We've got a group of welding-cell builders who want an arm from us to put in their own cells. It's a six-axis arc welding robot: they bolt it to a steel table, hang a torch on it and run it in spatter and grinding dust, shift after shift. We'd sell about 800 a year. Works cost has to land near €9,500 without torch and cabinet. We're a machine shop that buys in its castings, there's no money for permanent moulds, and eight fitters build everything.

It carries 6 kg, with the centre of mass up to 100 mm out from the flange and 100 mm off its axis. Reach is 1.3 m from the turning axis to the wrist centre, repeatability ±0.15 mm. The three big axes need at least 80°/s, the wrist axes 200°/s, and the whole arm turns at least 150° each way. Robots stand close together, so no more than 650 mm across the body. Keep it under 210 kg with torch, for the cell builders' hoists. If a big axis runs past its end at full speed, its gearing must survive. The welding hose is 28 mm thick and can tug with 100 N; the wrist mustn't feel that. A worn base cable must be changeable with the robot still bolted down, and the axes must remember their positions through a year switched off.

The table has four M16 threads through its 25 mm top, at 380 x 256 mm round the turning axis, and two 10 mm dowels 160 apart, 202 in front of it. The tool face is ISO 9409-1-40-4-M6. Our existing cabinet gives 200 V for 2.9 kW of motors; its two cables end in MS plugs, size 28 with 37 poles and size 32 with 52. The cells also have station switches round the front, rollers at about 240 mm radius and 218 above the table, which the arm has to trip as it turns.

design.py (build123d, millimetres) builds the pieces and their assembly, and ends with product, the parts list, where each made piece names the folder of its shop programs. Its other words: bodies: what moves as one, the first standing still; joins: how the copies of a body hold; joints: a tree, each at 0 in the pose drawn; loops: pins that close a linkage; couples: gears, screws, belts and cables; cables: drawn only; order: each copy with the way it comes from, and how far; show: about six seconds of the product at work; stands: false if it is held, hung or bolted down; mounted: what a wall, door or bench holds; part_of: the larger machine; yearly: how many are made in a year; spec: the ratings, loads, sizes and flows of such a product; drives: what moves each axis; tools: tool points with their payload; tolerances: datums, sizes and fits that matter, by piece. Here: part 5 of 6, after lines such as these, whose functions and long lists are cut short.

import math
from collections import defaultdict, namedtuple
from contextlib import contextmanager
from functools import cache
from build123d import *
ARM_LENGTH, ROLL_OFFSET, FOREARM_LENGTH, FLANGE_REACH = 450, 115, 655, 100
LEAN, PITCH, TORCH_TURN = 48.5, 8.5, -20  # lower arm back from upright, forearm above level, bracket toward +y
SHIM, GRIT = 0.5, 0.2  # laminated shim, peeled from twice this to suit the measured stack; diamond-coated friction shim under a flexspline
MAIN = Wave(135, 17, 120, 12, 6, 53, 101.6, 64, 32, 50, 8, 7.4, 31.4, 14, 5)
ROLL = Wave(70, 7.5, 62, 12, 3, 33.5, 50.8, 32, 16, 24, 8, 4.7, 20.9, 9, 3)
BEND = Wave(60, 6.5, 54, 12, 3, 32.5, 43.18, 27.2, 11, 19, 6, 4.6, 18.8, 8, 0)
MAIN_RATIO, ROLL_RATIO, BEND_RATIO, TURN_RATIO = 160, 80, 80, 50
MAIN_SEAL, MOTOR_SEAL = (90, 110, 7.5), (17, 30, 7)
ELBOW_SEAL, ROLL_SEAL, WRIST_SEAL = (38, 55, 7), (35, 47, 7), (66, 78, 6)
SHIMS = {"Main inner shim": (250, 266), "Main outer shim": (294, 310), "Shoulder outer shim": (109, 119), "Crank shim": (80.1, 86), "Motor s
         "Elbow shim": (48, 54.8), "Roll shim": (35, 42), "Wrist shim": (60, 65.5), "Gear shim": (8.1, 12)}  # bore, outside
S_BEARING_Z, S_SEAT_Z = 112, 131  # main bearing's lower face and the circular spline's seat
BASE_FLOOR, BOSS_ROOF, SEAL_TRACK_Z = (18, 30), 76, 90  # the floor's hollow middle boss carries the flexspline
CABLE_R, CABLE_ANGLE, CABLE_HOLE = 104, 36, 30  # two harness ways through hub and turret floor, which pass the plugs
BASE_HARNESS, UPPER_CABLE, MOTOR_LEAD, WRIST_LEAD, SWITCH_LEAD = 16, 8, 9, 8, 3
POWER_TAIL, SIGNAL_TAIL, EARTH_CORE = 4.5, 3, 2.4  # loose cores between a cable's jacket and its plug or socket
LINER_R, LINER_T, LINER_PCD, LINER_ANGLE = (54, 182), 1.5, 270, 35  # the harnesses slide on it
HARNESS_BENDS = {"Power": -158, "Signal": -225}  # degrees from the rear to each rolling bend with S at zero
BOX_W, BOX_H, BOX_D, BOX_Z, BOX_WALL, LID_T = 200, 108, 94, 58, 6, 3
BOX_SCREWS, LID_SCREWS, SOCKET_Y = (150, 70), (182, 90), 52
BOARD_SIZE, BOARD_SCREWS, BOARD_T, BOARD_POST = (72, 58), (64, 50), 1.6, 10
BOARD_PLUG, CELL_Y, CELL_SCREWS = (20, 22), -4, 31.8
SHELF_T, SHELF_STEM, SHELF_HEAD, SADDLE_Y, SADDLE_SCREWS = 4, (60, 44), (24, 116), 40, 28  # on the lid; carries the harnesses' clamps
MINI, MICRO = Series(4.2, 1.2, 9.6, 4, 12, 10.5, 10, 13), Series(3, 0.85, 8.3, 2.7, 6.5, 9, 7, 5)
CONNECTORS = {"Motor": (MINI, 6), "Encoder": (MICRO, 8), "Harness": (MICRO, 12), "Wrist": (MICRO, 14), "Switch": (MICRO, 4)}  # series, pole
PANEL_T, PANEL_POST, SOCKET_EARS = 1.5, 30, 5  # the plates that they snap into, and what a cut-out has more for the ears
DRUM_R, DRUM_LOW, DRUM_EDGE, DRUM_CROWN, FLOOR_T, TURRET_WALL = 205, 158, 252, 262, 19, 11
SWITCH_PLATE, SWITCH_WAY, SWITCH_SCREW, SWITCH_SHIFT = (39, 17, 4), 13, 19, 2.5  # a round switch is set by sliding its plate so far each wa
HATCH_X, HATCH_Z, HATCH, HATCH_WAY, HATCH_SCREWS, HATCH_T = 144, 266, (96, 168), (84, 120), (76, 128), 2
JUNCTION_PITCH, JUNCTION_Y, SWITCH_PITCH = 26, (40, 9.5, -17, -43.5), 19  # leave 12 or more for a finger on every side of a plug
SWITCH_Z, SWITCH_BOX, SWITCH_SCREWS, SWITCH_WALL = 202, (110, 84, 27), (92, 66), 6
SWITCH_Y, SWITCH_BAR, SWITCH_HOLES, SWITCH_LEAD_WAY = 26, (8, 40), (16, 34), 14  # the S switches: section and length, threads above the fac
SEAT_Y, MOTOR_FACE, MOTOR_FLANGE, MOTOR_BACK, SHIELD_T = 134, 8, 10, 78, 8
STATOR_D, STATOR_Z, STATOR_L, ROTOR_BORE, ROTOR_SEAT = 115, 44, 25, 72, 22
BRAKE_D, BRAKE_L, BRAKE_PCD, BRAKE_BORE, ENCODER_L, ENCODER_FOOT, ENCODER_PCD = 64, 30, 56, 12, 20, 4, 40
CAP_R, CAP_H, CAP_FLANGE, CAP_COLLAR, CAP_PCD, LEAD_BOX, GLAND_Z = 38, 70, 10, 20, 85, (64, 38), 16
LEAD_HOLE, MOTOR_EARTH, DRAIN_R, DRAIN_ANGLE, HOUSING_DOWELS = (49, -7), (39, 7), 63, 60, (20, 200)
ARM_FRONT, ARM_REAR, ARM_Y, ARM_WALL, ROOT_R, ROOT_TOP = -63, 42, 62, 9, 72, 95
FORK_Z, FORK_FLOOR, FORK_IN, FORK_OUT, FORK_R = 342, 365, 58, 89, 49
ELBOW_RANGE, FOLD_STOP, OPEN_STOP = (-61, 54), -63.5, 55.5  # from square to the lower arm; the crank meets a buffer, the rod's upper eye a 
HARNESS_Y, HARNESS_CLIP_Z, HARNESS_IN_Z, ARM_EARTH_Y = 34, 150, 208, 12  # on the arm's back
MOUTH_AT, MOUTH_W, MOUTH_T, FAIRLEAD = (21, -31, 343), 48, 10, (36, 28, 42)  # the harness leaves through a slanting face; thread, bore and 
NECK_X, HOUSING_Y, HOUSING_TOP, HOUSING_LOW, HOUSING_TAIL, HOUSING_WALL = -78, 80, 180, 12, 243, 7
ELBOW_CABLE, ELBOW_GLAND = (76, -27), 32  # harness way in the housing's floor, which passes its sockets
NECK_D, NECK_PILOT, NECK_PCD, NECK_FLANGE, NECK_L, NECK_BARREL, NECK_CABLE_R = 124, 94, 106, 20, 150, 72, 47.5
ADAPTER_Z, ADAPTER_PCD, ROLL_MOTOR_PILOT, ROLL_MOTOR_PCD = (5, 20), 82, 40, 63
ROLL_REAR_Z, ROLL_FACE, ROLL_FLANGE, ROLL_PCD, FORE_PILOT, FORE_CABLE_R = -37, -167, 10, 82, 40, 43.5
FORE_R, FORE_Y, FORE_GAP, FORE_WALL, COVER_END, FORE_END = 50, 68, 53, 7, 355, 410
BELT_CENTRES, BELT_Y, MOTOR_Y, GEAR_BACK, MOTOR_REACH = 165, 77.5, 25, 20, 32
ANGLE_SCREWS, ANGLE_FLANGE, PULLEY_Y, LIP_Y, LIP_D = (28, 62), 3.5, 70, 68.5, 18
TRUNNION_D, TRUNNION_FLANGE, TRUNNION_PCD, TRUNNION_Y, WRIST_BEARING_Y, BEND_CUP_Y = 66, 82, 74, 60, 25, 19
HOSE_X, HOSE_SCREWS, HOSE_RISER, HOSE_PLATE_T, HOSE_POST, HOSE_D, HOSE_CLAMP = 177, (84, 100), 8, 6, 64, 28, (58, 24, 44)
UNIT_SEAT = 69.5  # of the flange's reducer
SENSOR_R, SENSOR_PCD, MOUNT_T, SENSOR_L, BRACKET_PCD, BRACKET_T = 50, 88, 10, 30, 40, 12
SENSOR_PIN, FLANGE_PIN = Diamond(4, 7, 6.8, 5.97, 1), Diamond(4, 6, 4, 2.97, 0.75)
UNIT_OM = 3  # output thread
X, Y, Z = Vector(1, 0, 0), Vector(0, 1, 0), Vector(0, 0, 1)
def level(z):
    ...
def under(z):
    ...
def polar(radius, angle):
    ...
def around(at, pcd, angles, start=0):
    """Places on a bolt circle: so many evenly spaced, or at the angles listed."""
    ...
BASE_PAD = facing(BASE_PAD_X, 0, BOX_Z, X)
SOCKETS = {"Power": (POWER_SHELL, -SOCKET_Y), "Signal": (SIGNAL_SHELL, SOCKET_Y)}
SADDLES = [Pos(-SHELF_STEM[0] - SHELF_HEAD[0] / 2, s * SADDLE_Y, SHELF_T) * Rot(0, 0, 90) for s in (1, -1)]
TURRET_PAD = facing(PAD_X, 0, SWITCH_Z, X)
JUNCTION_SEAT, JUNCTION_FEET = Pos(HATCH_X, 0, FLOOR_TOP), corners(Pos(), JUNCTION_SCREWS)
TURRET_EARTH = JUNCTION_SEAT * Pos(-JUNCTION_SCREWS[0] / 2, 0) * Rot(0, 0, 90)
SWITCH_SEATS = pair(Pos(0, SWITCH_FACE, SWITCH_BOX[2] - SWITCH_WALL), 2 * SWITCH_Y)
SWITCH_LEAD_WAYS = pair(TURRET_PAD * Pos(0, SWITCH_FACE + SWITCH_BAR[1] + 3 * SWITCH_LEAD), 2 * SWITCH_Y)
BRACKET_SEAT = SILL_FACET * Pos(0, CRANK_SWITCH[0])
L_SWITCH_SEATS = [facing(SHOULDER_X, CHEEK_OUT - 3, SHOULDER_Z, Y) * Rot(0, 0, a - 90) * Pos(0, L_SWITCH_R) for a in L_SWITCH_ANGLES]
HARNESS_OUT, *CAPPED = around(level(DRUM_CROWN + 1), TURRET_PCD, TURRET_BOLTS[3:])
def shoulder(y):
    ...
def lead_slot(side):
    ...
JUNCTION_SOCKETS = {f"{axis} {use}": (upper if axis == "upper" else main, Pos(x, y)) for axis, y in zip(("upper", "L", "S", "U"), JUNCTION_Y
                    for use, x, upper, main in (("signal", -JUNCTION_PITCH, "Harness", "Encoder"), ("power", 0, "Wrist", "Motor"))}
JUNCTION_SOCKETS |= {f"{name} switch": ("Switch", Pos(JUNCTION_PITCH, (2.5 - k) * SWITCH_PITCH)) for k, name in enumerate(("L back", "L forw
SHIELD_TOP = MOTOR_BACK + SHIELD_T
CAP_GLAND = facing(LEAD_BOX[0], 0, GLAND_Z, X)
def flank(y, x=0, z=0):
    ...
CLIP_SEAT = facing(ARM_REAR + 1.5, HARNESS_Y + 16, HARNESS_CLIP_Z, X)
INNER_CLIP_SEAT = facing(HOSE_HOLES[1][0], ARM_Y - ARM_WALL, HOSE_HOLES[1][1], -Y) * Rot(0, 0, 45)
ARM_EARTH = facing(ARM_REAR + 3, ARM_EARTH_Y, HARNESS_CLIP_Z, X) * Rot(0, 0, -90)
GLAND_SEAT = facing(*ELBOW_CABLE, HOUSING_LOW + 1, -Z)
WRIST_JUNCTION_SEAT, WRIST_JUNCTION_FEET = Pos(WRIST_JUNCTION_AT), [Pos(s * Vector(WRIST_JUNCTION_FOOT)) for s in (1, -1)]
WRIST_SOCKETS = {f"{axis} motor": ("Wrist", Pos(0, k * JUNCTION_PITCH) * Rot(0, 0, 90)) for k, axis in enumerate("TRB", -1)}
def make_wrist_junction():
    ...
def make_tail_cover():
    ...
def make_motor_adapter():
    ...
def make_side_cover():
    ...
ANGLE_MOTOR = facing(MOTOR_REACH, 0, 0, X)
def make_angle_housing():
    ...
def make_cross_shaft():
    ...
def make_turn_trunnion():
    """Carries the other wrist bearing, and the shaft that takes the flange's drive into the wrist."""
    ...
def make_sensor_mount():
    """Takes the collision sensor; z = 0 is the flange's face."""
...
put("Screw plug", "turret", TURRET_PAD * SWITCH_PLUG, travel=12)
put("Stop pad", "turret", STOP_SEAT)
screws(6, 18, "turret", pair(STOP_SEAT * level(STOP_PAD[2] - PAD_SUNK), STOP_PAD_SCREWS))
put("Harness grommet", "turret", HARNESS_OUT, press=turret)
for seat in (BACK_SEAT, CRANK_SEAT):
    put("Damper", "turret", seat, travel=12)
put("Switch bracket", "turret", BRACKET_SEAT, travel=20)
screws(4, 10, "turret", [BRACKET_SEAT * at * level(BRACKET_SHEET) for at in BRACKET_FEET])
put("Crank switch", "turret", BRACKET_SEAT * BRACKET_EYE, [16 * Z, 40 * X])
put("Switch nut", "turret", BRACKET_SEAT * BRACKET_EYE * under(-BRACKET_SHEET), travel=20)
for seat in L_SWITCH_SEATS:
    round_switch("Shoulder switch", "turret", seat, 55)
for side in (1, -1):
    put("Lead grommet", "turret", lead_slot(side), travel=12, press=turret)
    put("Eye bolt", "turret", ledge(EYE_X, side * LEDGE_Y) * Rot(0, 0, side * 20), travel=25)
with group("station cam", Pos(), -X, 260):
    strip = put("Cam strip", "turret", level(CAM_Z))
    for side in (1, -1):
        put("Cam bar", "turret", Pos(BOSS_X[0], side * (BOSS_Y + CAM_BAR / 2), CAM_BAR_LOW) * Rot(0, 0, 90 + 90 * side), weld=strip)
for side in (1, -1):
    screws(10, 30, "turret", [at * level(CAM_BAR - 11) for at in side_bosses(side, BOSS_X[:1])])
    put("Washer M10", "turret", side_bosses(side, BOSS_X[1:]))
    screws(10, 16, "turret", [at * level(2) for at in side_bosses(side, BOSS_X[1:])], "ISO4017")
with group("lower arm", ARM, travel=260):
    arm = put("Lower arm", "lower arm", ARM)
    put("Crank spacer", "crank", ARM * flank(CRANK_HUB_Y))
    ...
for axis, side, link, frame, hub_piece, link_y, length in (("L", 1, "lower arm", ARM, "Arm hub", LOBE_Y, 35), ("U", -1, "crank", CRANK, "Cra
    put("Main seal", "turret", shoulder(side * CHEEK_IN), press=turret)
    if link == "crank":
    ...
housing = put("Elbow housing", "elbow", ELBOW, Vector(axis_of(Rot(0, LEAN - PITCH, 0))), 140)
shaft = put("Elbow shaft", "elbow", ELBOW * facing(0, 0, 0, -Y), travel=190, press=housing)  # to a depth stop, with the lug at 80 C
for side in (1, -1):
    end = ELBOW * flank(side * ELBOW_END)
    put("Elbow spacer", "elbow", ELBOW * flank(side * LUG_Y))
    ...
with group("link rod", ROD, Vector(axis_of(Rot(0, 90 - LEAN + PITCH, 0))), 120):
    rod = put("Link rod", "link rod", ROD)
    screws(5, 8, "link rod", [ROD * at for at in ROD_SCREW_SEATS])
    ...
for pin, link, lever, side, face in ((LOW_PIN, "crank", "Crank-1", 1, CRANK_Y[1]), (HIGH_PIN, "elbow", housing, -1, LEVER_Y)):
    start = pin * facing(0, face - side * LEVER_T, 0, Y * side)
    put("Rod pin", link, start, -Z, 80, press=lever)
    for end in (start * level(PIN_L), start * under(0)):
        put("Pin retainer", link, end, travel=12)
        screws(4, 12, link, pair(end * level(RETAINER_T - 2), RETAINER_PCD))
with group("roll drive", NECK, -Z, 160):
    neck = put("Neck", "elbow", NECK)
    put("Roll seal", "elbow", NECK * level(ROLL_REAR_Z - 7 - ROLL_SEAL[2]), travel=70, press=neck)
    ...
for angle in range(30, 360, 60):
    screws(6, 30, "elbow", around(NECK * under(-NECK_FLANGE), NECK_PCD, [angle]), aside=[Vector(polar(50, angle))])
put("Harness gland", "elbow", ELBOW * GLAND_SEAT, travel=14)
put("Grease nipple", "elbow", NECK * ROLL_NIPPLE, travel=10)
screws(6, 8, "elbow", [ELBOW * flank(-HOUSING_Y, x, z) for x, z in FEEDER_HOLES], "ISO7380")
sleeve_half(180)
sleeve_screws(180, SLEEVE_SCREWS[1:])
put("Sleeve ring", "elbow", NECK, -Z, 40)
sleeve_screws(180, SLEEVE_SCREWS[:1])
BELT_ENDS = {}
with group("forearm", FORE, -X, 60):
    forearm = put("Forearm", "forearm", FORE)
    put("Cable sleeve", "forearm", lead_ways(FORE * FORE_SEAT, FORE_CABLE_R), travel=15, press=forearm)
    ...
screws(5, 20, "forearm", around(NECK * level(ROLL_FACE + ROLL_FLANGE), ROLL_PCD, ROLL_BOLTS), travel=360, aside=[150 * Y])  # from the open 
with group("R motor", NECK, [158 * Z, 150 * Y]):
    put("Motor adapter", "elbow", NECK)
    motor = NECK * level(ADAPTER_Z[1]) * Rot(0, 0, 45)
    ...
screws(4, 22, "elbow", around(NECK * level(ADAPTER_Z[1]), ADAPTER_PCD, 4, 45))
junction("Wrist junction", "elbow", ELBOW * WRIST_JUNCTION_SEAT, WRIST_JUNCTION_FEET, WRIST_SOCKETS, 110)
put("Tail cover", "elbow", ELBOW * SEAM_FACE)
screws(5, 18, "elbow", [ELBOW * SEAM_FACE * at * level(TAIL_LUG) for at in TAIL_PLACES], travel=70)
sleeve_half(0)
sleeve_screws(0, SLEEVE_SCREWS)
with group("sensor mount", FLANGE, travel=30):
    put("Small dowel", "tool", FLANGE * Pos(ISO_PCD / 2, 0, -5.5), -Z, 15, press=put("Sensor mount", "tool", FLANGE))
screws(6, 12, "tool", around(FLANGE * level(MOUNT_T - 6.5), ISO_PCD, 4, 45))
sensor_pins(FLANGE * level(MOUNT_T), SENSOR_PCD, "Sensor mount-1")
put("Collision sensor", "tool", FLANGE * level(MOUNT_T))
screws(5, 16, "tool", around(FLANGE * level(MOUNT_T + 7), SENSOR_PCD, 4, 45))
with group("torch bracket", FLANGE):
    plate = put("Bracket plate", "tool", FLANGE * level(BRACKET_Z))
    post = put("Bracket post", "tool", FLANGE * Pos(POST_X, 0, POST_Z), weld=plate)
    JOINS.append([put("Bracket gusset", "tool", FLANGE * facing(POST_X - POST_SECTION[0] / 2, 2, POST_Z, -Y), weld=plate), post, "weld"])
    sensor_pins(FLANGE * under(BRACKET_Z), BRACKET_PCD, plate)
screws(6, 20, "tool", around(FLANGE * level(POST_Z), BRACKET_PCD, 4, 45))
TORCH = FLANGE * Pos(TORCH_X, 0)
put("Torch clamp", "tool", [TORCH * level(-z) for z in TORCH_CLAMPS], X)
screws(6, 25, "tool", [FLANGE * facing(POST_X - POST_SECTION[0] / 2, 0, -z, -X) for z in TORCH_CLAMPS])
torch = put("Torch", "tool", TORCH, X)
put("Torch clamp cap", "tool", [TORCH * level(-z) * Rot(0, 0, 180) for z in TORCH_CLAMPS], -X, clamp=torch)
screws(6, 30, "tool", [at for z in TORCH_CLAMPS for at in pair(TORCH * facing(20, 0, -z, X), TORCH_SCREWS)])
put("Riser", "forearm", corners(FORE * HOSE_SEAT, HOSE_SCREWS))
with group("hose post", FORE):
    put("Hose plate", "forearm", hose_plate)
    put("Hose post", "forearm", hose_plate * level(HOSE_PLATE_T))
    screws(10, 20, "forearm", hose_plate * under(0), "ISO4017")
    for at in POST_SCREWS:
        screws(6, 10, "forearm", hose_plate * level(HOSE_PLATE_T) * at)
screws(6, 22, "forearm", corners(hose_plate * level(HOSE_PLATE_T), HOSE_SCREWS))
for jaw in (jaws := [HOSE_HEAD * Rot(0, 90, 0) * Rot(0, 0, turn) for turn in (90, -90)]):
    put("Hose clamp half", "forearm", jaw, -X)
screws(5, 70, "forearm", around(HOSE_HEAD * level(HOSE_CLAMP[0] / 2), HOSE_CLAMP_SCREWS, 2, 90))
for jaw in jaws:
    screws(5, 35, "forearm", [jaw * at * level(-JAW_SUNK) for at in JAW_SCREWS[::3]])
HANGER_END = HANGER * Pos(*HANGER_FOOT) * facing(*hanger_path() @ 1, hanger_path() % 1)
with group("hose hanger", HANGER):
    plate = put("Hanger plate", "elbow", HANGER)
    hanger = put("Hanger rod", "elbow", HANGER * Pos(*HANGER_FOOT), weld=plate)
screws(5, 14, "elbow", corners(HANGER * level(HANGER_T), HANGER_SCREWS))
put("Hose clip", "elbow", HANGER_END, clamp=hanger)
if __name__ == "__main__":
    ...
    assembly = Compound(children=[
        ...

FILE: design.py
        AT["Short gear spacer"][0] * make_ring(8.1, 12, WRIST_BEARING_Y - GEAR_BACK - SHIM),  # Short gear spacer-1
        AT["Turn trunnion"][0] * make_turn_trunnion(),  # Turn trunnion-1
        *[at * make_angle_housing() for at in AT["Angle housing"]],  # Angle housing
        *[at * make_cross_shaft() for at in AT["Cross shaft"]],  # Cross shaft
        *[at * make_servo_case(WRIST_SERVO) for at in AT["Wrist motor"]],  # Wrist motor
        *[at * make_servo_shaft(WRIST_SERVO) for at in AT["Wrist motor shaft"]],  # Wrist motor shaft
        *[at * make_pulley() for at in AT["Pulley"]],  # Pulley
        *[at * make_belt() for at in AT["Timing belt"]],  # Timing belt
        *[at * make_side_cover() for at in AT["Side cover"]],  # Side cover
        AT["Motor adapter"][0] * make_motor_adapter(),  # Motor adapter-1
        AT["Roll motor"][0] * make_servo_case(ROLL_SERVO),  # Roll motor-1
        AT["Roll motor shaft"][0] * make_servo_shaft(ROLL_SERVO),  # Roll motor shaft-1
        AT["Shaft sleeve"][0] * make_ring(9.1, 12, 8),  # Shaft sleeve-1
        AT["Roll key"][0] * make_key(*ROLL_KEY[:2]),  # Roll key-1
        AT["Roll wave generator"][0] * make_wave_generator(ROLL),  # Roll wave generator-1
        AT["End washer"][0] * make_ring(3.2, 12, 1),  # End washer-1
        AT["Wrist junction"][0] * make_wrist_junction(),  # Wrist junction-1
        AT["Tail cover"][0] * make_tail_cover(),  # Tail cover-1
        AT["Sensor mount"][0] * make_sensor_mount(),  # Sensor mount-1
        *[at * make_diamond_pin(SENSOR_PIN) for at in AT["Diamond pin"]],  # Diamond pin
        AT["Collision sensor"][0] * make_collision_sensor(),  # Collision sensor-1
        AT["Bracket plate"][0] * make_bracket_plate(),  # Bracket plate-1
        AT["Bracket post"][0] * make_bracket_post(),  # Bracket post-1
        AT["Bracket gusset"][0] * make_bracket_gusset(),  # Bracket gusset-1
        *[at * make_torch_clamp() for at in AT["Torch clamp"]],  # Torch clamp
        AT["Torch"][0] * make_torch(),  # Torch-1
        *[at * make_torch_clamp_cap() for at in AT["Torch clamp cap"]],  # Torch clamp cap
        *[at * make_ring(6.4, 12, HOSE_RISER) for at in AT["Riser"]],  # Riser
        AT["Hose plate"][0] * make_hose_plate(),  # Hose plate-1
        AT["Hose post"][0] * make_hose_post(),  # Hose post-1
        *[at * make_hose_clamp_half() for at in AT["Hose clamp half"]],  # Hose clamp half
        AT["Hanger plate"][0] * make_hanger_plate(),  # Hanger plate-1
        AT["Hanger rod"][0] * make_hanger_rod(),  # Hanger rod-1
        AT["Hose clip"][0] * make_hose_clip(),  # Hose clip-1
        *[at * make_screw("ISO4017", 10, 16) for at in AT["Hexagon bolt M10x16"]],  # Hexagon bolt M10x16
        AT["Hexagon bolt M10x20"][0] * make_screw("ISO4017", 10, 20),  # Hexagon bolt M10x20-1
        AT["Hexagon bolt M10x30"][0] * make_screw("ISO4017", 10, 30),  # Hexagon bolt M10x30-1
        *[at * make_screw("ISO4017", 16, 45) for at in AT["Hexagon bolt M16x45"]],  # Hexagon bolt M16x45
        *[at * make_screw("ISO4026", 3, 5) for at in AT["Set screw M3x5"]],  # Set screw M3x5
        *[at * make_screw("ISO4026", 4, 4) for at in AT["Set screw M4x4"]],  # Set screw M4x4
        *[at * make_screw("ISO4762", 3, 6) for at in AT["Cap screw M3x6"]],  # Cap screw M3x6
        *[at * make_screw("ISO4762", 3, 10) for at in AT["Cap screw M3x10"]],  # Cap screw M3x10
        *[at * make_screw("ISO4762", 3, 12) for at in AT["Cap screw M3x12"]],  # Cap screw M3x12
        *[at * make_screw("ISO4762", 3, 14) for at in AT["Cap screw M3x14"]],  # Cap screw M3x14
        *[at * make_screw("ISO4762", 3, 16) for at in AT["Cap screw M3x16"]],  # Cap screw M3x16
        *[at * make_screw("ISO4762", 3, 30) for at in AT["Cap screw M3x30"]],  # Cap screw M3x30
        *[at * make_screw("ISO4762", 3, 35) for at in AT["Cap screw M3x35"]],  # Cap screw M3x35
        *[at * make_screw("ISO4762", 4, 6) for at in AT["Cap screw M4x6"]],  # Cap screw M4x6
        *[at * make_screw("ISO4762", 4, 10) for at in AT["Cap screw M4x10"]],  # Cap screw M4x10
        *[at * make_screw("ISO4762", 4, 12) for at in AT["Cap screw M4x12"]],  # Cap screw M4x12
        *[at * make_screw("ISO4762", 4, 14) for at in AT["Cap screw M4x14"]],  # Cap screw M4x14
        *[at * make_screw("ISO4762", 4, 22) for at in AT["Cap screw M4x22"]],  # Cap screw M4x22
        *[at * make_screw("ISO4762", 5, 8) for at in AT["Cap screw M5x8"]],  # Cap screw M5x8
        *[at * make_screw("ISO4762", 5, 10) for at in AT["Cap screw M5x10"]],  # Cap screw M5x10
        *[at * make_screw("ISO4762", 5, 12) for at in AT["Cap screw M5x12"]],  # Cap screw M5x12

        *[at * make_screw("ISO4762", 5, 14) for at in AT["Cap screw M5x14"]],  # Cap screw M5x14
        *[at * make_screw("ISO4762", 5, 16) for at in AT["Cap screw M5x16"]],  # Cap screw M5x16
        *[at * make_screw("ISO4762", 5, 18) for at in AT["Cap screw M5x18"]],  # Cap screw M5x18
        *[at * make_screw("ISO4762", 5, 20) for at in AT["Cap screw M5x20"]],  # Cap screw M5x20
        *[at * make_screw("ISO4762", 5, 35) for at in AT["Cap screw M5x35"]],  # Cap screw M5x35
        *[at * make_screw("ISO4762", 5, 70) for at in AT["Cap screw M5x70"]],  # Cap screw M5x70
        *[at * make_screw("ISO4762", 6, 10) for at in AT["Cap screw M6x10"]],  # Cap screw M6x10
        *[at * make_screw("ISO4762", 6, 12) for at in AT["Cap screw M6x12"]],  # Cap screw M6x12
        *[at * make_screw("ISO4762", 6, 16) for at in AT["Cap screw M6x16"]],  # Cap screw M6x16
        *[at * make_screw("ISO4762", 6, 18) for at in AT["Cap screw M6x18"]],  # Cap screw M6x18
        *[at * make_screw("ISO4762", 6, 20) for at in AT["Cap screw M6x20"]],  # Cap screw M6x20
        *[at * make_screw("ISO4762", 6, 22) for at in AT["Cap screw M6x22"]],  # Cap screw M6x22
        *[at * make_screw("ISO4762", 6, 25) for at in AT["Cap screw M6x25"]],  # Cap screw M6x25
        *[at * make_screw("ISO4762", 6, 30) for at in AT["Cap screw M6x30"]],  # Cap screw M6x30
        *[at * make_screw("ISO4762", 6, 40) for at in AT["Cap screw M6x40"]],  # Cap screw M6x40
        *[at * make_screw("ISO4762", 8, 16) for at in AT["Cap screw M8x16"]],  # Cap screw M8x16
        *[at * make_screw("ISO4762", 8, 35) for at in AT["Cap screw M8x35"]],  # Cap screw M8x35
        *[at * make_screw("ISO4762", 8, 55) for at in AT["Cap screw M8x55"]],  # Cap screw M8x55
        *[at * make_screw("ISO4762", 10, 30) for at in AT["Cap screw M10x30"]],  # Cap screw M10x30
        *[at * make_screw("ISO4762", 10, 35) for at in AT["Cap screw M10x35"]],  # Cap screw M10x35
        *[at * make_screw("ISO7380", 4, 6) for at in AT["Button screw M4x6"]],  # Button screw M4x6
        *[at * make_screw("ISO7380", 4, 8) for at in AT["Button screw M4x8"]],  # Button screw M4x8
        *[at * make_screw("ISO7380", 6, 8) for at in AT["Button screw M6x8"]],  # Button screw M6x8
        *[at * make_screw("ISO7380", 6, 12) for at in AT["Button screw M6x12"]],  # Button screw M6x12
    ])

# ---------------------------------------------------------------- the product

RED, BROWN, BLACK = "#a8303a paint", "#8c4638 paint", "black paint"
CAST_AL, BAR_AL, SHAFT_STEEL, PLATE = "aluminium A356", "aluminium 6061-T6", "alloy steel 42CrMo4", "mild steel S235"
PAD_RUBBER = ("rubber NBR", "#d9cfa6 rubber")  # 90 Shore A
PANEL = ("galvanised steel DX51D", "zinc steel")
MADE = {
    "Base": ("cast iron", RED), "Outer clamp ring": (PLATE, "blackened steel"), "Inner clamp ring": (PLATE, "blackened steel"), "Turret hub": ("cast iron", "cast iron"),
    "Stop post": ("steel C45", RED), "Connector box": (CAST_AL, RED), "Box lid": (PLATE, RED), "Backup board": ("FR4", "green plastic"),
    "Turret": (CAST_AL, RED), "Motor hood": (CAST_AL, RED), "Hatch cover": (PLATE, RED), "Switch housing": (CAST_AL, RED),
    "Stop pad": PAD_RUBBER, "Rod pad": PAD_RUBBER, "Dog buffer": PAD_RUBBER,
    "Cam bar": (PLATE, BLACK), "Cam strip": (PLATE, BLACK),
    "Motor housing": (CAST_AL, BROWN), "End shield": (CAST_AL, BROWN), "Motor cap": (CAST_AL, BROWN), "Motor shaft": ("steel C45", "steel"), "Rotor hub": ("steel C45", "steel"),
    "Flexspline washer": (PLATE, "blackened steel"), "Roll washer": (PLATE, "blackened steel"), "Bend washer": ("steel C45", "steel"),
    "Reducer housing": ("cast iron", RED), "Arm hub": (SHAFT_STEEL, "steel"), "Crank hub": (SHAFT_STEEL, "steel"), "Hub spacer": (SHAFT_STEEL, "steel"),
    "Lower arm": (CAST_AL, RED), "Crank": ("ductile iron", RED), "Link rod": ("ductile iron", RED), "Rod pin": (SHAFT_STEEL, "steel"), "Pin retainer": ("steel C45", RED),
    "Pin spacer": ("steel C45", "steel"), "Crank spacer": ("steel C45", "steel"),
    "Elbow shaft": (SHAFT_STEEL, "steel"), "Elbow spacer": (SHAFT_STEEL, "steel"), "Elbow cap": (BAR_AL, RED), "Elbow housing": (CAST_AL, RED), "Tail cover": (CAST_AL, RED),
    "Neck": (CAST_AL, RED), "Motor adapter": (BAR_AL, "aluminium"), "Roll shaft": ("ductile iron", "cast iron"), "Sleeve ring": (BAR_AL, RED), "Sleeve half": ("steel DC01", RED),
    "Forearm": (CAST_AL, RED), "Side cover": (CAST_AL, RED), "Angle housing": (CAST_AL, "aluminium"), "Cross shaft": (SHAFT_STEEL, "steel"),
    "Wrist shaft": (SHAFT_STEEL, "steel"), "Bend shaft": (SHAFT_STEEL, "steel"),
    "Bend trunnion": ("steel C45", "steel"), "Bend cap": (BAR_AL, "aluminium"), "Turn trunnion": ("aluminium 7075-T6", "anodised aluminium"),
    "Wrist body": (CAST_AL, RED), "Wrist nose": (BAR_AL, RED), "Tool flange": (SHAFT_STEEL, "blackened steel"),
    "Sensor mount": (BAR_AL, "aluminium"), "Bracket plate": (PLATE, "#3c4048 paint"), "Bracket post": (PLATE, "#3c4048 paint"), "Bracket gusset": (PLATE, "#3c4048 paint"),
    "Torch clamp": (BAR_AL, "#8c826c anodised aluminium"), "Torch clamp cap": (BAR_AL, "#8c826c anodised aluminium"),
    "Hose plate": (PLATE, "#3c4048 paint"), "Hose post": (BAR_AL, "aluminium"), "Hose clamp half": ("aluminium 6063-T6", "#8c826c anodised aluminium"),
    "Hanger plate": (PLATE, "#6e6a70 paint"), "Hanger rod": ("structural steel S355", "#6e6a70 paint"),
    "Floor liner": ("acetal (POM)", "white plastic"), "Harness shelf": (PLATE, RED), "Battery cover": (PLATE, RED),
    "Harness junction": PANEL, "Wrist junction": PANEL, "Stop dog": ("structural steel S355", RED), "Switch plate": (PLATE, "blackened steel"),
}
PIECES = {name: {"folder": name.lower().replace(" ", "_"), "material": material, "finish": finish} for name, (material, finish) in MADE.items()}
PIECES |= {name: {"bought": f"{standard} M{m}x{length}", "finish": "zinc steel" if standard == "ISO4017" else "blackened steel"} for name, (standard, m, length) in SCREWS.items()}


def buy(name, sold_as, material, grams, finish=None, threads=None, **more):
    PIECES[name] = {"bought": sold_as, "material": material, "finish": finish or material, "grams": grams, **more} | ({"threads": threads} if threads else {})


def male(d, length, pitch=None):
    return [thread(Pos(), d, length, pitch, male=True)]


for name, sold_as, grams in (
        ("Main bearing", "crossed roller bearing 250 x 310 x 25, sealed on both sides, split outer ring with grease groove, 150 kN", 5000),
        ("Shoulder bearing", "crossed roller bearing 80 x 120 x 16, split outer ring, 42.1 kN", 700),
        ("Crank bearing", "ball bearing 61816-2RS, 80 x 100 x 10", 150), ("Wrist bearing", "ball bearing 61812-2RS, 60 x 78 x 10", 100),
        ("Rod bearing", "angular contact ball bearing 7004-2RS, 20 x 42 x 12, of a back-to-back pair matched for preload", 69),
        ("Motor front bearing", "ball bearing 6003-2Z, 17 x 35 x 10", 39), ("Motor rear bearing", "ball bearing 6002-2Z, 15 x 32 x 9", 30),
        ("Roll front bearing", "ball bearing 6908-2RS, 40 x 62 x 12", 112), ("Roll rear bearing", "ball bearing 6907, 35 x 55 x 10", 74),
        ("Small bearing", "ball bearing 608-2RS, 8 x 22 x 7", 12), ("Pilot bearing", "ball bearing 686-2Z, 6 x 13 x 5", 2.7)):
    for ring in ("inner", "outer"):
        buy(f"{name} {ring} ring", sold_as, "bearing steel", grams / 2, "bright steel")
for ring, grams in (("inner", 114), ("outer", 56)):
    buy(f"Elbow bearing {ring} ring", "taper roller bearing 32006, 30 x 55 x 17", "bearing steel 100Cr6", grams, "ground steel")
for name, size, grams in (("Main", MAIN_SEAL, 42), ("Motor", MOTOR_SEAL, 6), ("Elbow", ELBOW_SEAL, 14), ("Roll", ROLL_SEAL, 10),
                          ("Wrist", WRIST_SEAL, 15)):
    buy(f"{name} seal", "radial lip seal {} x {} x {}, type A, NBR".format(*size), "rubber NBR", grams, "black rubber")  # the wrist's size is made to order
for name, (bore, outside) in SHIMS.items():
    buy(name, f"laminated shim {bore} x {outside} x {SHIM} as fitted, peeled from {2 * SHIM:g} in layers of 0.025", "steel", round(0.0031 * (outside ** 2 - bore ** 2), 1), "bright steel")
for name, wave, size, ratio, torque, grams in (("Main", MAIN, 40, MAIN_RATIO, 294, (850, 340, 510)), ("Roll", ROLL, 20, ROLL_RATIO, 34, (130, 56, 84)),
                                               ("Bend", BEND, 17, BEND_RATIO, 22, (75, 30, 45))):
    sold_as = f"strain wave reducer, cup component set {size}, {ratio} to 1, {torque} N m, with Oldham hub"
    buy(f"{name} circular spline", sold_as, "cast iron", grams[0], "grey steel")
    buy(f"{name} flexspline", sold_as, "alloy steel", grams[1], "bright steel")
    buy(f"{name} wave generator", sold_as, "bearing steel", grams[2], "bright steel", wave is BEND and [thread(at, 3, (wave.hub - wave.shaft) / 2) for at in wave_screws(wave)])
    buy(f"{name} friction shim", f"diamond-coated friction shim {wave.bore} x {wave.boss} x {GRIT}, friction 0.6", "steel", round(0.001 * wave.boss ** 2, 1), "grey steel")
FLANGE_UNIT = f"strain wave reducer, unit 17 with solid input shaft 8, {TURN_RATIO} to 1, 16 N m"
buy("Flange reducer", FLANGE_UNIT, "alloy steel", 680, "grey steel")
buy("Flange reducer output", FLANGE_UNIT, "bearing steel", 230, "bright steel", [thread(at, UNIT_OM, 6.5) for at in UNIT_OUT_HOLES])
buy("Flange reducer input", FLANGE_UNIT, "alloy steel", 40, "bright steel")
MAIN_MOTOR = "frameless servo motor 115 x 25 with keyway, bore 72, 200 V, 800 W, 2.6 N m, 3000 rpm"
buy("Stator", MAIN_MOTOR, "electrical steel and copper", 920, "copper")
buy("Rotor", MAIN_MOTOR, "steel and magnets", 367, "grey steel")
BRAKE = "spring-applied holding brake 4 N m, 24 V 11 W, bore 12, 64 x 30, with flange, spigot 26 h6 and centring bore 22 H6"
buy("Brake", BRAKE, "mild steel S235", 480, "zinc steel", [thread(at, 3, 7) for at in around(level(BRAKE_L), ENCODER_PCD, 2, 90)])
buy("Brake disc", BRAKE, "steel", 45, "black linings")
ENCODER = "absolute multiturn encoder kit 47, 5 V, battery-backed, spigot 22 h6, blind hub 8 for a central screw"
buy("Encoder", ENCODER, "aluminium", 45, "black plastic")
buy("Encoder disc", ENCODER, "aluminium", 6)
buy("Stator screw", "set screw with dog point ISO 4028 M6 x 12", "steel", 1.7, "blackened steel", [thread(level(12), 6, 9, male=True)])
for name, sold_as, grams in (("Roll motor", "AC servo motor 58, shaft 9 x 20, 200 V 200 W, 0.64 N m, with shaft seal, 24 V brake and absolute encoder", 1500),
                             ("Wrist motor", "AC servo motor 40, keyed shaft 8 x 25, 200 V 150 W, 0.48 N m, with shaft seal, 24 V brake and absolute encoder", 850)):
    buy(name, sold_as, "aluminium", 0.95 * grams, "black paint")
    buy(f"{name} shaft", sold_as, "steel", 0.05 * grams, "bright steel", name == "Roll motor" and [thread(under(-ROLL_SERVO.reach), 3, 9)])
buy("Mitre gear", "mitre gear module 1, 20 teeth, bore 8, carburised, with keyway and set screw thread", "case-hardening steel 16MnCr5", 18, "blackened steel", [thread(GEAR_SCREW, 4, 3.2)])
buy("Pulley", "timing pulley T5, 16 teeth, 10 mm belt, no hub, bore 8 with keyway", "aluminium", 16, threads=[thread(PULLEY_SCREW, 4, 4.7)])
buy("Timing belt", "timing belt T5, 10 wide, endless, 410 long, 82 teeth", "rubber", 10, "black rubber", flexible=True)
buy("Wave generator key", "parallel key DIN 6885 A 5 x 5 x 18", "steel C45", 3, "bright steel")
buy("Roll key", "parallel key DIN 6885 A 3 x 3 x 10", "steel C45", 0.7, "bright steel")
buy("Brake key", "parallel key DIN 6885 A 4 x 4 x 14", "steel C45", 2, "bright steel")
buy("Small key", "parallel key DIN 6885 A 3 x 3 x 8", "steel C45", 0.5, "bright steel")
buy("Shaft washer", "large washer DIN 440 M5, 5.5 x 18", "steel", 3, "zinc steel")
buy("Liner washer", "large washer ISO 7093 M6, 6.4 x 18", "steel", 2.8, "zinc steel")
buy("Elbow washer", "shaft end washer 9 x 36 x 3", "steel", 22, "zinc steel")
buy("Dowel", "hardened dowel pin ISO 8734 10 x 24", "steel", 15, "bright steel")
buy("Small dowel", "hardened dowel pin ISO 8734 6 x 12", "steel", 2.7, "bright steel")
for name, pin, grams in (("Diamond pin", SENSOR_PIN, 1.6), ("Flange dowel", FLANGE_PIN, 0.7)):
    buy(name, f"hardened diamond locating pin, shank {pin.d} m6 x {pin.shank}, head {pin.over} x {pin.head}, lands {pin.land} wide", "steel", grams, "bright steel")
buy("End washer", "shaft end washer 3.2 x 12 x 1", "steel", 0.8, "zinc steel")
buy("Shaft sleeve", "spacer sleeve 9.1 x 12 x 8", "steel", 3, "bright steel")
buy("Long gear spacer", "spacer sleeve 8.1 x 11 x 11.5", "steel", 4, "bright steel")
buy("Short gear spacer", "spacer sleeve 8.1 x 12 x 4.5", "steel", 2.2, "bright steel")
buy("Earth lug", "crimp ring terminal M5, 2.5 mm2, bent upright", "copper", 1.5, "zinc steel")
buy("Rod circlip", "internal circlip DIN 472 42 x 1.75", "spring steel", 5, "blackened steel", flexible=True)
buy("Roll circlip", "external circlip DIN 471 35 x 1.5", "spring steel", 4, "blackened steel", flexible=True)
buy("Bend circlip", "external circlip DIN 471 8 x 0.8", "spring steel", 0.2, "blackened steel", flexible=True)
buy("O-ring", "O-ring 132 x 2.5, NBR", "rubber NBR", 3, "black rubber")
buy("Sealing cap", "sealing cap 24 x 4, NBR on steel", "rubber NBR", 3, "black rubber")
buy("V-ring", "V-ring seal, type L, for a shaft of 266", "rubber NBR", 50, "black rubber")
buy("Cable sleeve", "slit oval rubber grommet 32 x 18 for a cable of 8", "rubber NBR", 4, "black rubber")
buy("Lead bush", "rubber cable sleeve 10 x 8 x 8", "rubber NBR", 0.3, "black rubber")
buy("Harness bush", "slit rubber cable bush 30 x 16 with collar, 54 long", "rubber NBR", 33, "black rubber")
buy("Harness saddle", "saddle clamp 16 x 14, rubber-lined, for two M4", "steel", 8, "zinc steel")
buy("Wear tape", "self-adhesive polyamide wear tape 50 x 0.5, 820 long", "PA6", 23, "white plastic", flexible=True)
buy("Fairlead", "bell-mouthed conduit bush M36 x 1.5, bore 28", "PA6", 8, "black plastic", male(FAIRLEAD[0], MOUTH_T, 1.5))
buy("Harness gland", "split cable gland M32 x 1.5 for made-up leads, with an insert for two cables of 8", "PA6", 24, "black plastic", male(ELBOW_GLAND, 11, 1.5))
buy("Harness clip", "P-clip 16 x 12, rubber-lined, for M6", "steel", 8, "zinc steel")
buy("Inner harness clip", "P-clip 16 x 12, rubber-lined, with a welded nut M6", "steel", 10, "zinc steel", [thread(level(6.6), 6, 6.6)])
buy("Riser", "spacer sleeve 6.4 x 12 x 8", "steel", 5, "blackened steel")
buy("Standoff", "hexagon standoff M3 x 10, female", "brass", 2, threads=[thread(level(BOARD_POST), 3, BOARD_POST)])
buy("Panel post", "hexagon standoff M5 x 30, male and female", "steel", 13, "zinc steel", male(5, 8) + [thread(level(PANEL_POST), 5, 10)])
buy("Eye bolt", "eye bolt DIN 580 M12", "steel", 180, RED, male(12, 20.5))
buy("Bumper", "stop buffer 25 x 25, 90 Shore A, 6 kN, stud M6 x 10", PAD_RUBBER[0], 20, PAD_RUBBER[1], male(6, 10))
# At full speed the crank brings 88 J and the lower arm 59; with 7.3 kN their reducers bear 1120 and 830 N m, of the 1180 that they may for a moment
buy("Damper", "profile damper 37 x 33, stroke 16, 82 J, 115 J in an emergency, 7.3 kN, with its screw M6", "TPE", 25, "black plastic", male(6, 10))
buy("Grease nipple", "grease nipple DIN 71412 A M6", "steel", 4, "zinc steel", male(6, 5.5))
buy("Grease plug", "socket screw plug M6 x 6, precoated with sealant", "steel", 1, "zinc steel", male(6, 6))
buy("Tube fitting", "push-in fitting M6 for a grease tube of 4", "brass", 7, threads=male(6, 5))
buy("Screw plug", "screw plug DIN 910 M12 x 1.5", "steel", 16, "zinc steel", male(12, 7, 1.5))
buy("Motor gland", "cable gland M16 x 1.5", "PA6", 9, "black plastic", male(16, 5, 1.5))
buy("Lead grommet", "slit oval rubber grommet 36 x 20", "rubber NBR", 8, "black rubber")
buy("Harness grommet", "slit rubber grommet 30 x 16", "rubber NBR", 10, "black rubber")
buy("Switch grommet", "slit rubber grommet 14 x 3", "rubber NBR", 1.5, "black rubber")
SWITCH_OUTPUTS = "24 V 10 mA, four wires, one opening and one closing output"
buy("Overtravel switch", f"inductive switch 8 x 8 x 40, end face, range 3, {SWITCH_OUTPUTS}", "brass", 14, "chrome", [thread(at, 3, SWITCH_BAR[0]) for at in bar_switch_holes()])
for name, length, thread_l, grams in (("Arm angle", 47, 18, 19), ("Shoulder", 60, 50, 23), ("Crank", 28, 15, 14)):
    buy(f"{name} switch", f"inductive switch M8 x 1, {length} long, with lock nut, range 4 on all metals, {SWITCH_OUTPUTS}", "brass", grams, "chrome", male(8, thread_l, 1))
buy("Switch nut", "thin nut ISO 8675 M8 x 1", "brass", 3, "chrome", [thread(level(4), 8, 4, 1)])
buy("Switch bracket", "slotted angle bracket for an M8 switch, 25 x 44", "stainless steel 304", 19, "bright steel")
for kind, (shell, _) in SOCKETS.items():
    sold_as = f"size {shell.size}, keyed, {shell.poles} poles, 250 V 13 A"
    buy(f"{kind} socket", f"circular connector MS3102, {sold_as}", "aluminium", 2.5 * shell.size, "#77765f paint", [thread(level(22), shell.thread, 14, 1.41, male=True)])
    buy(f"{kind} plug", f"circular connector plug MS3106, {sold_as}, with coupling nut", "aluminium", 6 * shell.size, "#77765f paint", [thread(under(10), shell.thread, 12, 1.41)])
for kind, (series, poles) in CONNECTORS.items():
    sold_as = f"{'Mini-Fit HCS' if series is MINI else 'Micro-Fit 3.0'}, {poles} poles in two rows at {series.pitch}, keyed, 250 V {series.amps} A"
    buy(f"{kind} socket", f"panel socket with snap ears, {sold_as}", "PA6 V0", round(0.08 * series.pitch * poles, 1), "black plastic")
    buy(f"{kind} plug", f"latching plug, {sold_as}", "PA6 V0", round(0.06 * series.pitch * poles, 1), "black plastic")
buy("Collision sensor", "torch collision sensor 100, 24 V, two positively opening contacts", "aluminium", 620, "#33363e paint", [thread(at, 6, 10) for at in SENSOR_HOLES])
buy("Torch", "TIG machine torch, water-cooled, 250 A, with insulating bushes", "brass and phenolic", 520, "#4c4c52 plastic")
buy("Hose clip", "hose holder 30 with clamp for a rod of 14", "PA6", 45, "#24504a plastic")
PIECES |= {"Washer M10": {"bought": "ISO7089 M10"}, "Washer M16": {"bought": "ISO7089 M16"}, "Nut M10": {"bought": "ISO4032 M10"}}
PIECES["Floor liner"]["flexible"] = True
PIECES["Hexagon bolt M16x45"]["hosted"] = True


def hinge(name, on, moves, at, way=Z, limits=None):
    return {"name": name, "type": "hinge", "on": on, "moves": moves, "at": list((TABLE * at).position), "axis": axis_of(at, way)} | ({"range": limits} if limits else {})


ELBOW_ANGLE, BEND_ANGLE = PITCH - LEAN, 90 + PITCH
JOINTS = [
    hinge("S", "base", "turret", level(S_BEARING_Z), Z, [-170, 170]),
    hinge("L", "turret", "lower arm", SHOULDER, Y, [-150 - LEAN, 90 - LEAN]),
    hinge("U", "lower arm", "elbow", ELBOW, Y, [a - ELBOW_ANGLE for a in ELBOW_RANGE]) | {"after": {"L": -45}},  # against the lower arm; the motor's own axis is the crank
    hinge("R", "elbow", "forearm", NECK, Z, [-180, 180]),
    hinge("B", "forearm", "wrist", FORE, Y, [BEND_ANGLE - 135, BEND_ANGLE + 135]),  # with this torch and hose guide, the controller stops it 65 above straight
    hinge("T", "wrist", "tool", FLANGE, Z, [-200, 200]) | {"after": {"B": 20}},
    hinge("crank", "turret", "crank", SHOULDER, Y, [-220, 50]),  # L + U, 270 in all
    hinge("link rod", "crank", "link rod", ROD, Y),
    hinge("S rotor", "turret", "S rotor", S_DRIVE),
    hinge("L rotor", "turret", "L rotor", shoulder(SEAT_Y)),
    hinge("U rotor", "turret", "U rotor", shoulder(-SEAT_Y), -Z),
    hinge("R rotor", "elbow", "R rotor", NECK),
    hinge("B input", "forearm", "B input", FORE * flank(LIP_Y)),
    hinge("T input", "wrist", "T input", NOSE * level(UNIT_SEAT)),
    hinge("T wrist shaft", "wrist", "T wrist shaft", FORE * flank(-LIP_Y)),
]
COUPLES = [
    {"follows": "S rotor", "drive": "S", "ratio": MAIN_RATIO, "between": ["Main wave generator-1", "Main flexspline-1"], "unit": True},
    {"follows": "L rotor", "drive": "L", "ratio": -MAIN_RATIO, "between": ["Main wave generator-2", "Main flexspline-2"], "unit": True},
    {"follows": "U rotor", "drive": "crank", "ratio": -MAIN_RATIO, "between": ["Main wave generator-3", "Main flexspline-3"], "unit": True},
    {"follows": "R rotor", "drive": "R", "ratio": -ROLL_RATIO, "between": ["Roll wave generator-1", "Roll flexspline-1"], "unit": True},
    {"follows": "B input", "drive": "B", "ratio": -BEND_RATIO, "between": ["Bend wave generator-1", "Bend flexspline-1"], "unit": True},
    {"follows": "T input", "drive": "T", "ratio": -TURN_RATIO, "between": ["Flange reducer input-1", "Flange reducer output-1"], "unit": True},
    {"follows": "T wrist shaft", "drive": "T input", "ratio": -1, "between": [wrist_gear, stub_gear]},
]
for axis, side, wrist_shaft in (("B", 1, "B input"), ("T", -1, "T wrist shaft")):
    unit, (wheels, belt, gears) = FORE * flank(side * MOTOR_Y, BELT_CENTRES), BELT_ENDS[axis]
    JOINTS += [hinge(f"{axis} cross shaft", "forearm", f"{axis} cross shaft", unit * level(30)), hinge(f"{axis} rotor", "forearm", f"{axis} rotor", unit * ANGLE_MOTOR)]
    COUPLES += [{"follows": f"{axis} cross shaft", "drive": wrist_shaft, "between": wheels, "belt": belt},  # T's belt also runs on as B bends
                {"follows": f"{axis} rotor", "drive": f"{axis} cross shaft", "ratio": -1, "between": gears}]

# Supply, all from the cabinet through the two base sockets
#   200 V three-phase from six servo amplifiers: S, L and U 4.4 A rated, 13 A peak, on 1 mm2; R 1.6 and 5 A, B and T 1.4 and 4.2 A, on 0.5 mm2.
#   Each motor has an earth core, which in S, L and U ends on a screw in the end shield. Connector box, turret and lower arm have earth screws,
#   and the bolt on the base's rim takes the cell's earth. Fuses and contactor are in the cabinet.
#   24 V, 2.2 A from the brake supply, with one switched output for each of the six brakes, on 0.34 mm2.
#   5 V, 1 A from the servo boards for the six encoders; the backup board's 3.6 V, 8.5 Ah lithium cell takes over for 14,000 hours with the cabinet off.
#   24 V, fused at 0.5 A, for the six overtravel switches in parallel (two for S, two for L, crank and arm angle), which draw 60 mA. Each has an opening
#   and a closing output, and each output an input of its own on the cabinet's safety controller, which trips unless the two differ: so it finds a failed
#   output, a broken core and a short to 24 V. Stop buttons, door switches and the collision sensor have two positively opening contacts each, on its
#   pulsed inputs. Its own outputs hold two contactors in series, whose mirror contacts it reads; dropped, they cut amplifiers, brake supply and arc.
# The power and signal harnesses end in the sockets of the junction in the turret. From there one cable goes to each main motor with its brake and encoder,
# one lead to each switch, and the upper harness to the junction in the elbow's tail, which feeds the R, B and T motors in the same way.
# Main motors have six poles of 13 A each, the wrist's share nine phases, an earth and four brake poles of 5 A. Every way passes its lead's plug or socket.

def via(body, frame, *points):
    """Points of a cable on one body: x, y, z in that frame, and the cable's direction where it is held."""
    return [[body, list((TABLE * frame * Pos(*p[:3])).position), *[axis_of(frame, Vector(way).normalized()) for way in p[3:]]] for p in points]


def cable(d, *runs, finish="black rubber"):
    return {"d": d, "finish": finish, "through": [point for run in runs for point in run]}


def connector_end(name, behind=False):
    """Where the cores leave a junction's plug, or its socket."""
    body, seat, sockets = ("elbow", ELBOW * WRIST_JUNCTION_SEAT, WRIST_SOCKETS) if name in WRIST_SOCKETS else ("turret", JUNCTION_SEAT, JUNCTION_SOCKETS)
    kind, at = sockets[name]
    series = CONNECTORS[kind][0]
    return via(body, seat * level(PANEL_POST) * at, (0, 0, -series.back if behind else PANEL_T + series.front + series.out, Z))


def circling(radius, z, angles):
    """Points round the S axis."""
    return [(*polar(radius, a), z, (*polar(1, a + math.copysign(90, angles[-1] - angles[0])), 0)) for a in angles]

def base_harness(kind, *to_window):
    """Down through the hub, round the boss, back along the wall and through the window to its saddle. The bend between boss and wall rolls 45 degrees each way as S turns.
    The power harness lies on top, and its bend keeps to the long arc between the two legs that hang from the hub."""
    y = SOCKETS[kind][1]
    side, bend, floor = -math.copysign(1, y), 3 * BASE_HARNESS + 1, BASE_FLOOR[1] + LINER_T + BASE_HARNESS / 2
    way, back, z, inner, outer = side * CABLE_ANGLE, HARNESS_BENDS[kind], floor + (BASE_HARNESS + 1) * (side > 0), 62, 172
    x0, y0 = polar(CABLE_R, way)
    heading = Vector(polar(1, way - 143))
    return cable(BASE_HARNESS, via("turret", Pos(), (x0, y0, DRUM_LOW + 4, -Z), (x0, y0, z + bend, -Z), (*(Vector(x0, y0, z) + heading * bend), heading)),
                 via("base", Pos(), *circling(inner, z, [*range(round(way) - 53, back + 25, -50), back]), (*(Vector(*polar(117, back), z) + polar(55, back - 90)), (*polar(1, back), 0)),
                     *circling(outer, z, [*range(back, -100, 50), -75]), *to_window),
                 via("base", SHELF * SADDLES[side > 0], *[(0, v, BASE_HARNESS / 2, -Y) for v in (7, -7)]), via("base", LID, (y, 0, LID_T - 22, (-0.25 * side, 0, 1))))


def socket_row(x, side, d, z, *bends):
    """The cores of a base harness, tied in a trunk under one row of the junction, with a tail to each socket; side: the one that it comes from."""
    row = {name: at.position.Y for name, (_, at) in JUNCTION_SOCKETS.items() if at.position.X == x}
    tail, reach = (SIGNAL_TAIL, 11) if x else (POWER_TAIL, 15)
    forks = {name: via("turret", Pos(), (HATCH_X + x, y + side * reach, z, -side * Y)) for name, y in sorted(row.items(), key=lambda item: -side * item[1])}
    trunk = cable(d, via("turret", Pos(), (*polar(CABLE_R, side * CABLE_ANGLE), DRUM_LOW + 4, Z), *bends), *forks.values())
    return [trunk, *[cable(tail, fork, connector_end(name, behind=True)) for name, fork in forks.items()]]


def plug_tails(axis, fork, signal, power):
    """From an axis's two plugs to where its cable's jacket begins."""
    return [cable(d, connector_end(f"{axis} {use}"), via("turret", Pos(), *points, fork)) for use, d, points in (("signal", SIGNAL_TAIL, signal), ("power", POWER_TAIL, power))]


FORKS = {"upper": (100, 92, 222, (-0.7, 0.7, -0.2)), "L": (90, 66, 236, (-0.3, 1, 0)), "S": (72, -52, 234, (-1, -0.6, 0)), "U": (98, -80, 231, (-0.6, -0.8, 0))}


def up_the_leg(side, shift):
    """From the drum to the slot in the ledge; shift: along the slot."""
    return via("turret", Pos(), (10, side * 128, 236 + shift, (-1, 0, 0.4))) + via("turret", lead_slot(side), (shift, 0, -50, Z), (shift, 0, 0, Z))


def shoulder_cable(axis, side):
    gland = shoulder(side * (SEAT_Y + SHIELD_TOP)) * CAP_GLAND
    return cable(MOTOR_LEAD, via("turret", Pos(), FORKS[axis]), up_the_leg(side, 0), via("turret", lead_slot(side), (16, side * 46, 56)), via("turret", gland, (0, 0, 19, -Z), (0, 0, 0, -Z)))


def shoulder_switch_lead(k, name, to_switch):
    shift = 8 - 16 * k
    return cable(SWITCH_LEAD, connector_end(name), via("turret", Pos(), (168 - 4 * k, 60 - 16 * k, 237 + k, (-0.3, 1, 0)), (140 - 4 * k, 104 - 4 * k, 232, (-0.8, 0.6, 0))), up_the_leg(1, shift),
                 via("turret", L_SWITCH_SEATS[k] * level(SWITCH_PLATE[2]), to_switch, (0, 0, 10, -Z)))


def overtravel_lead(k, name):
    side, way = 1 - 2 * k, SWITCH_LEAD_WAYS[k]
    return cable(SWITCH_LEAD, connector_end(name), via("turret", Pos(), (178, side * 17, 236, (1, side, 0)), (187, side * SWITCH_Y, 209, -Z)),
                 via("turret", way, (0, 0, -8, Z), (0, 0, SWITCH_BOX[2] - SWITCH_WALL - SWITCH_BAR[0] / 2 - 3 * SWITCH_LEAD, Z)), via("turret", TURRET_PAD * SWITCH_SEATS[k], (0, SWITCH_BAR[1], -SWITCH_BAR[0] / 2, -Y)))


def round_the_motor(k, name):
    """A switch's lead, round the near side of the S motor and out beside the upper harness."""
    x = 12 * k - 6
    return (connector_end(name) + via("turret", Pos(), (164 + 4 * k, -44 - 16 * k, 238 - k, (-0.3, -1, 0)), (120 + 3 * k, -104 - 4 * k, 206), (0, -104 - 4 * k, 190 - 5 * k, -X), (-116 + 19 * k, -24, 204 - 5 * k, Y))
            + via("turret", HARNESS_OUT, (x, 0, -15, Z), (x, 0, 14, Z)))


def motor_leads(seat):
    """Inside a main motor's cap, from its gland to the earth screw, the winding, the brake and the encoder."""
    back, gland = seat * level(SHIELD_TOP), LEAD_BOX[0]
    return [cable(EARTH_CORE, via("turret", back * Pos(*MOTOR_EARTH), (*LUG_END, Z)), via("turret", back, (gland - 2, 3, GLAND_Z + 1, X)), finish=EARTH_WIRE),
            cable(3.5, via("turret", back, (*LEAD_HOLE, STATOR_Z + STATOR_L + 6.5 - SHIELD_TOP, Z), (*LEAD_HOLE, 1, Z), (gland - 1, -1, GLAND_Z - 2, X))),
            cable(2, via("turret", back, (BRAKE_D / 2, -3, BRAKE_L - 8, X), (gland - 4, -2.5, GLAND_Z + 2, X))),
            cable(SIGNAL_TAIL, via("turret", back, (23.5, 0, BRAKE_L + 10, X), (gland - 4, 0, GLAND_Z + 3, X)))]


def up_the_arm(across_it, over_it):
    """The upper harness from the drum to the clip inside the arm, or a lead that is tied to it so far off its middle.
    Its bends between the legs straighten, and it winds on the arm's root, as the arm swings forward."""
    bends = ((-66, 50, 324, X), (0, 56, 324, X), (44, 58, 368, Z), (0, 58, 412, -X), (-128, 54, 412, -X), (-174, 40, 458, Z))
    beside = lambda body, frame, *points: [via(body, frame * Pos(p[0], p[1] + across_it, p[2]) * Pos(Vector(p[3]).normalized().cross(Y) * over_it), (0, 0, 0, p[3]))[0] for p in points]
    outer, inner = (tuple((seat * Pos(CLIP_EYE)).position) for seat in (CLIP_SEAT, INNER_CLIP_SEAT))
    return (beside("turret", Pos(), (*(HARNESS_OUT * level(14)).position, Z), *bends)
            + beside("lower arm", ARM, (ROOT_R + 11, HARNESS_Y, 10, Z), (ARM_REAR + 18, HARNESS_Y, ROOT_TOP + 8, (-0.3, 0, 1)), (*outer, Z), (*inner, Z - X)))


def upper_cable(side):
    """Gripped at the drum, twice on the arm and in the elbow's gland. The elbow's stroke draws it out of a bow inside the arm and through the fairlead, at radii of 27 or more."""
    off = side * UPPER_CABLE / 2
    x, y, z, way = FORKS["upper"]
    return cable(UPPER_CABLE, via("turret", Pos(), (x, y, z + off, way), (20, 112 + off / 2, 206 + off, -X), (-70 - off / 2, 76 + 0.6 * off, 204 + 0.7 * off, (-0.75, -0.65, 0))), via("turret", HARNESS_OUT, (0, off, -15, Z)),
                 up_the_arm(off, 0), via("lower arm", ARM, (-22, 25 + off, 276 + 0.6 * off, (-0.1, -0.5, 0.8)), (-8 + off / 2, -8 + off, 320 + off / 2, (0.5, -0.5, 0.7))),
                 via("lower arm", ARM * Pos(0, 1.05 * off), (*MOUTH_AT, (1, -0.4, 1)), (59, -36, 386, (0.6, 0, 0.8)), (81, -32, 438, (0.1, 0.1, 1))),
                 via("elbow", ELBOW * Pos(0, off) * GLAND_SEAT, (0, 0, 22, -Z), (0, 0, -11, -Z)))


def wrist_tail(name):
    """From the gland to a socket in the elbow's tail."""
    y, gland = WRIST_SOCKETS[name][1].position.Y, HOUSING_LOW + 12
    return cable(POWER_TAIL, via("elbow", ELBOW, (*ELBOW_CABLE, gland, Z), (94, -24 + y / 3, 42), (144, y - 1, 30, (1, 0.1 + y / 250, 0))), connector_end(name, behind=True))


def cabinet_cable(side):
    """Bends down and aside from its plug."""
    y, out = side * SOCKET_Y, LID_T + 82 + 20 * (side + 1)
    return cable(28, via("base", LID, (y, 0, LID_T + 82, Z), (y - 85, 15 - BOX_Z, out + 100, (-1, -0.15, 0.25)), (y - 150, 15 - BOX_Z, out + 110, -X)))


def wrist_cable(side, name):
    """Four loose turns round the neck take up the roll: their radius goes from 41.5 to 54."""
    turns, top, low = 4, -NECK_FLANGE - 30, ROLL_FACE + ROLL_FLANGE + 31
    coil = [(*polar(47, a := 90 - side * 90 + 40 + k * (360 * turns - 80) / 24), top + (low - top) * k / 24, (*polar(1, a + 90), -0.07)) for k in range(25)]
    return cable(WRIST_LEAD, connector_end(name), via("elbow", ELBOW, (134, side * 32, 97, (-1, side * 0.2, 0)), (40, side * 52, 108, -X), (NECK_X + 30, side * NECK_CABLE_R, ROLL_OFFSET, -X)),
                 via("elbow", NECK, (side * NECK_CABLE_R, 0, -NECK_FLANGE, -Z), *coil[:13]), via("forearm", NECK, *coil[13:], (side * FORE_CABLE_R, 0, ROLL_FACE + ROLL_FLANGE, -Z)),
                 via("forearm", FORE, (FORE_END - 18, side * FORE_CABLE_R, 0, -X), (BELT_CENTRES + MOTOR_REACH + WRIST_SERVO.length + 8, side * MOTOR_Y, 0, -X)))


def welding_hose(d, off, start, finish):
    """Loops from the torch over the forearm's clamp and the hanger's clip, and down to the welding source; off: beside the hose."""
    shifted = lambda *points: [(p[0] + off[0], p[1] + off[1], p[2] + off[2], *p[3:]) for p in points]
    loop = [(-284, 108, -212, (0, 0.2, -1)), (-205, 130, -292, X), (-110, 135, -272), (-33, 135, -207), (34, 135, -129)]
    return cable(d, start, via("wrist", WRIST, *shifted(*loop[len(start) - 1 and 4:])), via("forearm", FORE, *shifted((60, 130, 20), (85, 75, 125))),
                 via("forearm", HOSE_HEAD * Pos(0, 1.2 * off[1]), *shifted((-22, 0, 0, X), (22, 0, 0, X))), via("forearm", HOSE_HEAD, *shifted((150, 0, 30))),
                 via("elbow", ELBOW, *shifted((-256, 0, 349), (-172, -5, 441), (-74, -10, 583))),
                 via("elbow", HANGER_END, (0, 1.6 * off[1], 24, X)), via("elbow", ELBOW, *shifted((150, 30, 590), (250, 115, 400))),
                 via("turret", Pos(), *shifted((428, 135, 940))), via("base", Pos(),
                     *shifted((416, 150, 566), (404, 170, 170, -Z), (470, 260, 24, (0.6, 0.8, 0)), (560, 380, 24))), finish=finish)


EARTH_WIRE = "#9ab52c plastic"
CABLES = [
    base_harness("Power", (122, -120, 57, (0.7, 0.7, 0)), (156, -68, BOX_Z, (0.5, 0.8, 0)), (204, -SADDLE_Y, BOX_Z, X)),  # motors and brakes
    base_harness("Signal", (128, -80, 40, (0.3, 1, 0)), (148, -2, 50, (0.25, 1, 0.15)), (202, SADDLE_Y, BOX_Z, X)),  # encoders and switches
    *socket_row(-JUNCTION_PITCH, -1, 5, 190, (99, -70, 185, (1, -0.2, 0.4))),
    *socket_row(0, 1, 7, 180.5, (103, 76, 186, (1, 0.6, 0))),
    *socket_row(JUNCTION_PITCH, -1, 6, 188, (102, -76, 185, (1, -0.6, 0.1)), (146, -83, 188, X)),
    cable(4, via("base", BOARD, (*BOARD_PLUG, BOARD_T + 8, Z)), via("base", BASE_PAD, (52, 36, 24, -X), (8, 30, 20, -X), (-12, 26, 40, Z), (14, 22, 58, X)),
          via("base", LID, (SOCKET_Y - 12, 14, LID_T - 22, Z))),  # backup cell to the signal socket, with 100 of slack
    cable(EARTH_CORE, via("base", LID, (-SOCKET_Y, 14, LID_T - 22, -Z)), via("base", BASE_PAD, (-66, 24, 58, (-1, 0.4, 0)), (-84, 6, 54, -Y), (-78, -22, 42, -Z), (-73, -11, 29, Y)),
          via("base", EARTH, (*LUG_END, -Z)), finish=EARTH_WIRE),
    cable(EARTH_CORE, via("turret", Pos(), (HATCH_X, 44, 183, -Y), (139, 30, 188), (134, 18, 195, (-0.4, -1, 0))), via("turret", TURRET_EARTH, (*LUG_END, -Z)), finish=EARTH_WIRE),
    cable(EARTH_CORE, via("lower arm", ARM, (ARM_REAR + 18, HARNESS_Y - 6, ROOT_TOP + 8, Z), (63, 18, 126)), via("lower arm", ARM * ARM_EARTH, (*LUG_END, -Z)), finish=EARTH_WIRE),
    *[lead for seat in (S_DRIVE, shoulder(SEAT_Y), shoulder(-SEAT_Y)) for lead in motor_leads(seat)],
    *plug_tails("upper", FORKS["upper"], [(117, 56, 236, Y)], [(138, 58, 239, (-0.5, 1, -0.2))]),
    *plug_tails("L", FORKS["L"], [(108, 20, 237, (-0.6, 0.8, 0))], [(128, 19, 247, (-1, 0.6, 0)), (104, 38, 241)]),
    *plug_tails("S", FORKS["S"], [(106, -24, 236, (-1, -0.7, 0))], [(126, -25, 246, (-1, -0.4, 0)), (100, -36, 239)]),
    *plug_tails("U", FORKS["U"], [(113, -56, 235, (-0.4, -1, 0))], [(130, -49, 245, (-1, -0.5, 0)), (110, -60, 237)]),
    cable(MOTOR_LEAD, via("turret", Pos(), FORKS["S"], (20, -66, 232, -X), (-83, -62, 233, -X), (-114, -31, 233, Y)),
          via("turret", S_DRIVE * level(SHIELD_TOP) * CAP_GLAND, (0, 0, 19, -Z), (0, 0, 0, -Z))),  # S motor
    shoulder_cable("L", 1),
    shoulder_cable("U", -1),
    upper_cable(1),  # motors and brakes of the wrist
    upper_cable(-1),  # their encoders
    *[wrist_tail(name) for name in WRIST_SOCKETS],
    cable(WRIST_LEAD, connector_end("R motor"), via("elbow", NECK, (0, 0, ADAPTER_Z[1] + ROLL_SERVO.length + 8, -Z))),
    wrist_cable(1, "B motor"),
    wrist_cable(-1, "T motor"),
    *[overtravel_lead(k, name) for k, name in enumerate(("S far switch", "S near switch"))],
    shoulder_switch_lead(0, "L back switch", (6, 12, 20, (-0.5, -1, 0.1))),
    shoulder_switch_lead(1, "L forward switch", (12, 2, 22, (-1, -0.1, 0))),
    cable(SWITCH_LEAD, round_the_motor(0, "crank switch"), via("turret", Pos(), (-134, 58, 330), (-148, 69, 366, (-0.5, 0, 0.8))), via("turret", BRACKET_SEAT * BRACKET_EYE, (0, 0, 13, -Z))),
    cable(SWITCH_LEAD, round_the_motor(1, "arm switch"), up_the_arm(0, -6)[1:], via("lower arm", ARM, (0, 30, 290), (0, 0, FORK_FLOOR + SWITCH_PLATE[2] - 18, Z))),
    cable(4, via("base", TUBE_ENDS[0], (0, 0, 15, Z), (0, 0, 150, Z)), via("base", TUBE_ENDS[1], (0, 0, 15, -Z)), finish="white plastic"),  # grease tube to the S reducer
    cabinet_cable(1),
    cabinet_cable(-1),
    welding_hose(HOSE_D, (0, 0, 0), via("tool", TORCH, (24, 0, TORCH_INLET, X)), "#3e4048 rubber"),  # current, gas and cooling water
    welding_hose(5, (-6, -16, -14), via("tool", FLANGE, (0, 36, MOUNT_T + 20, Y), (0, 70, MOUNT_T + 24)), "#d9cfa6 rubber"),  # collision sensor
]
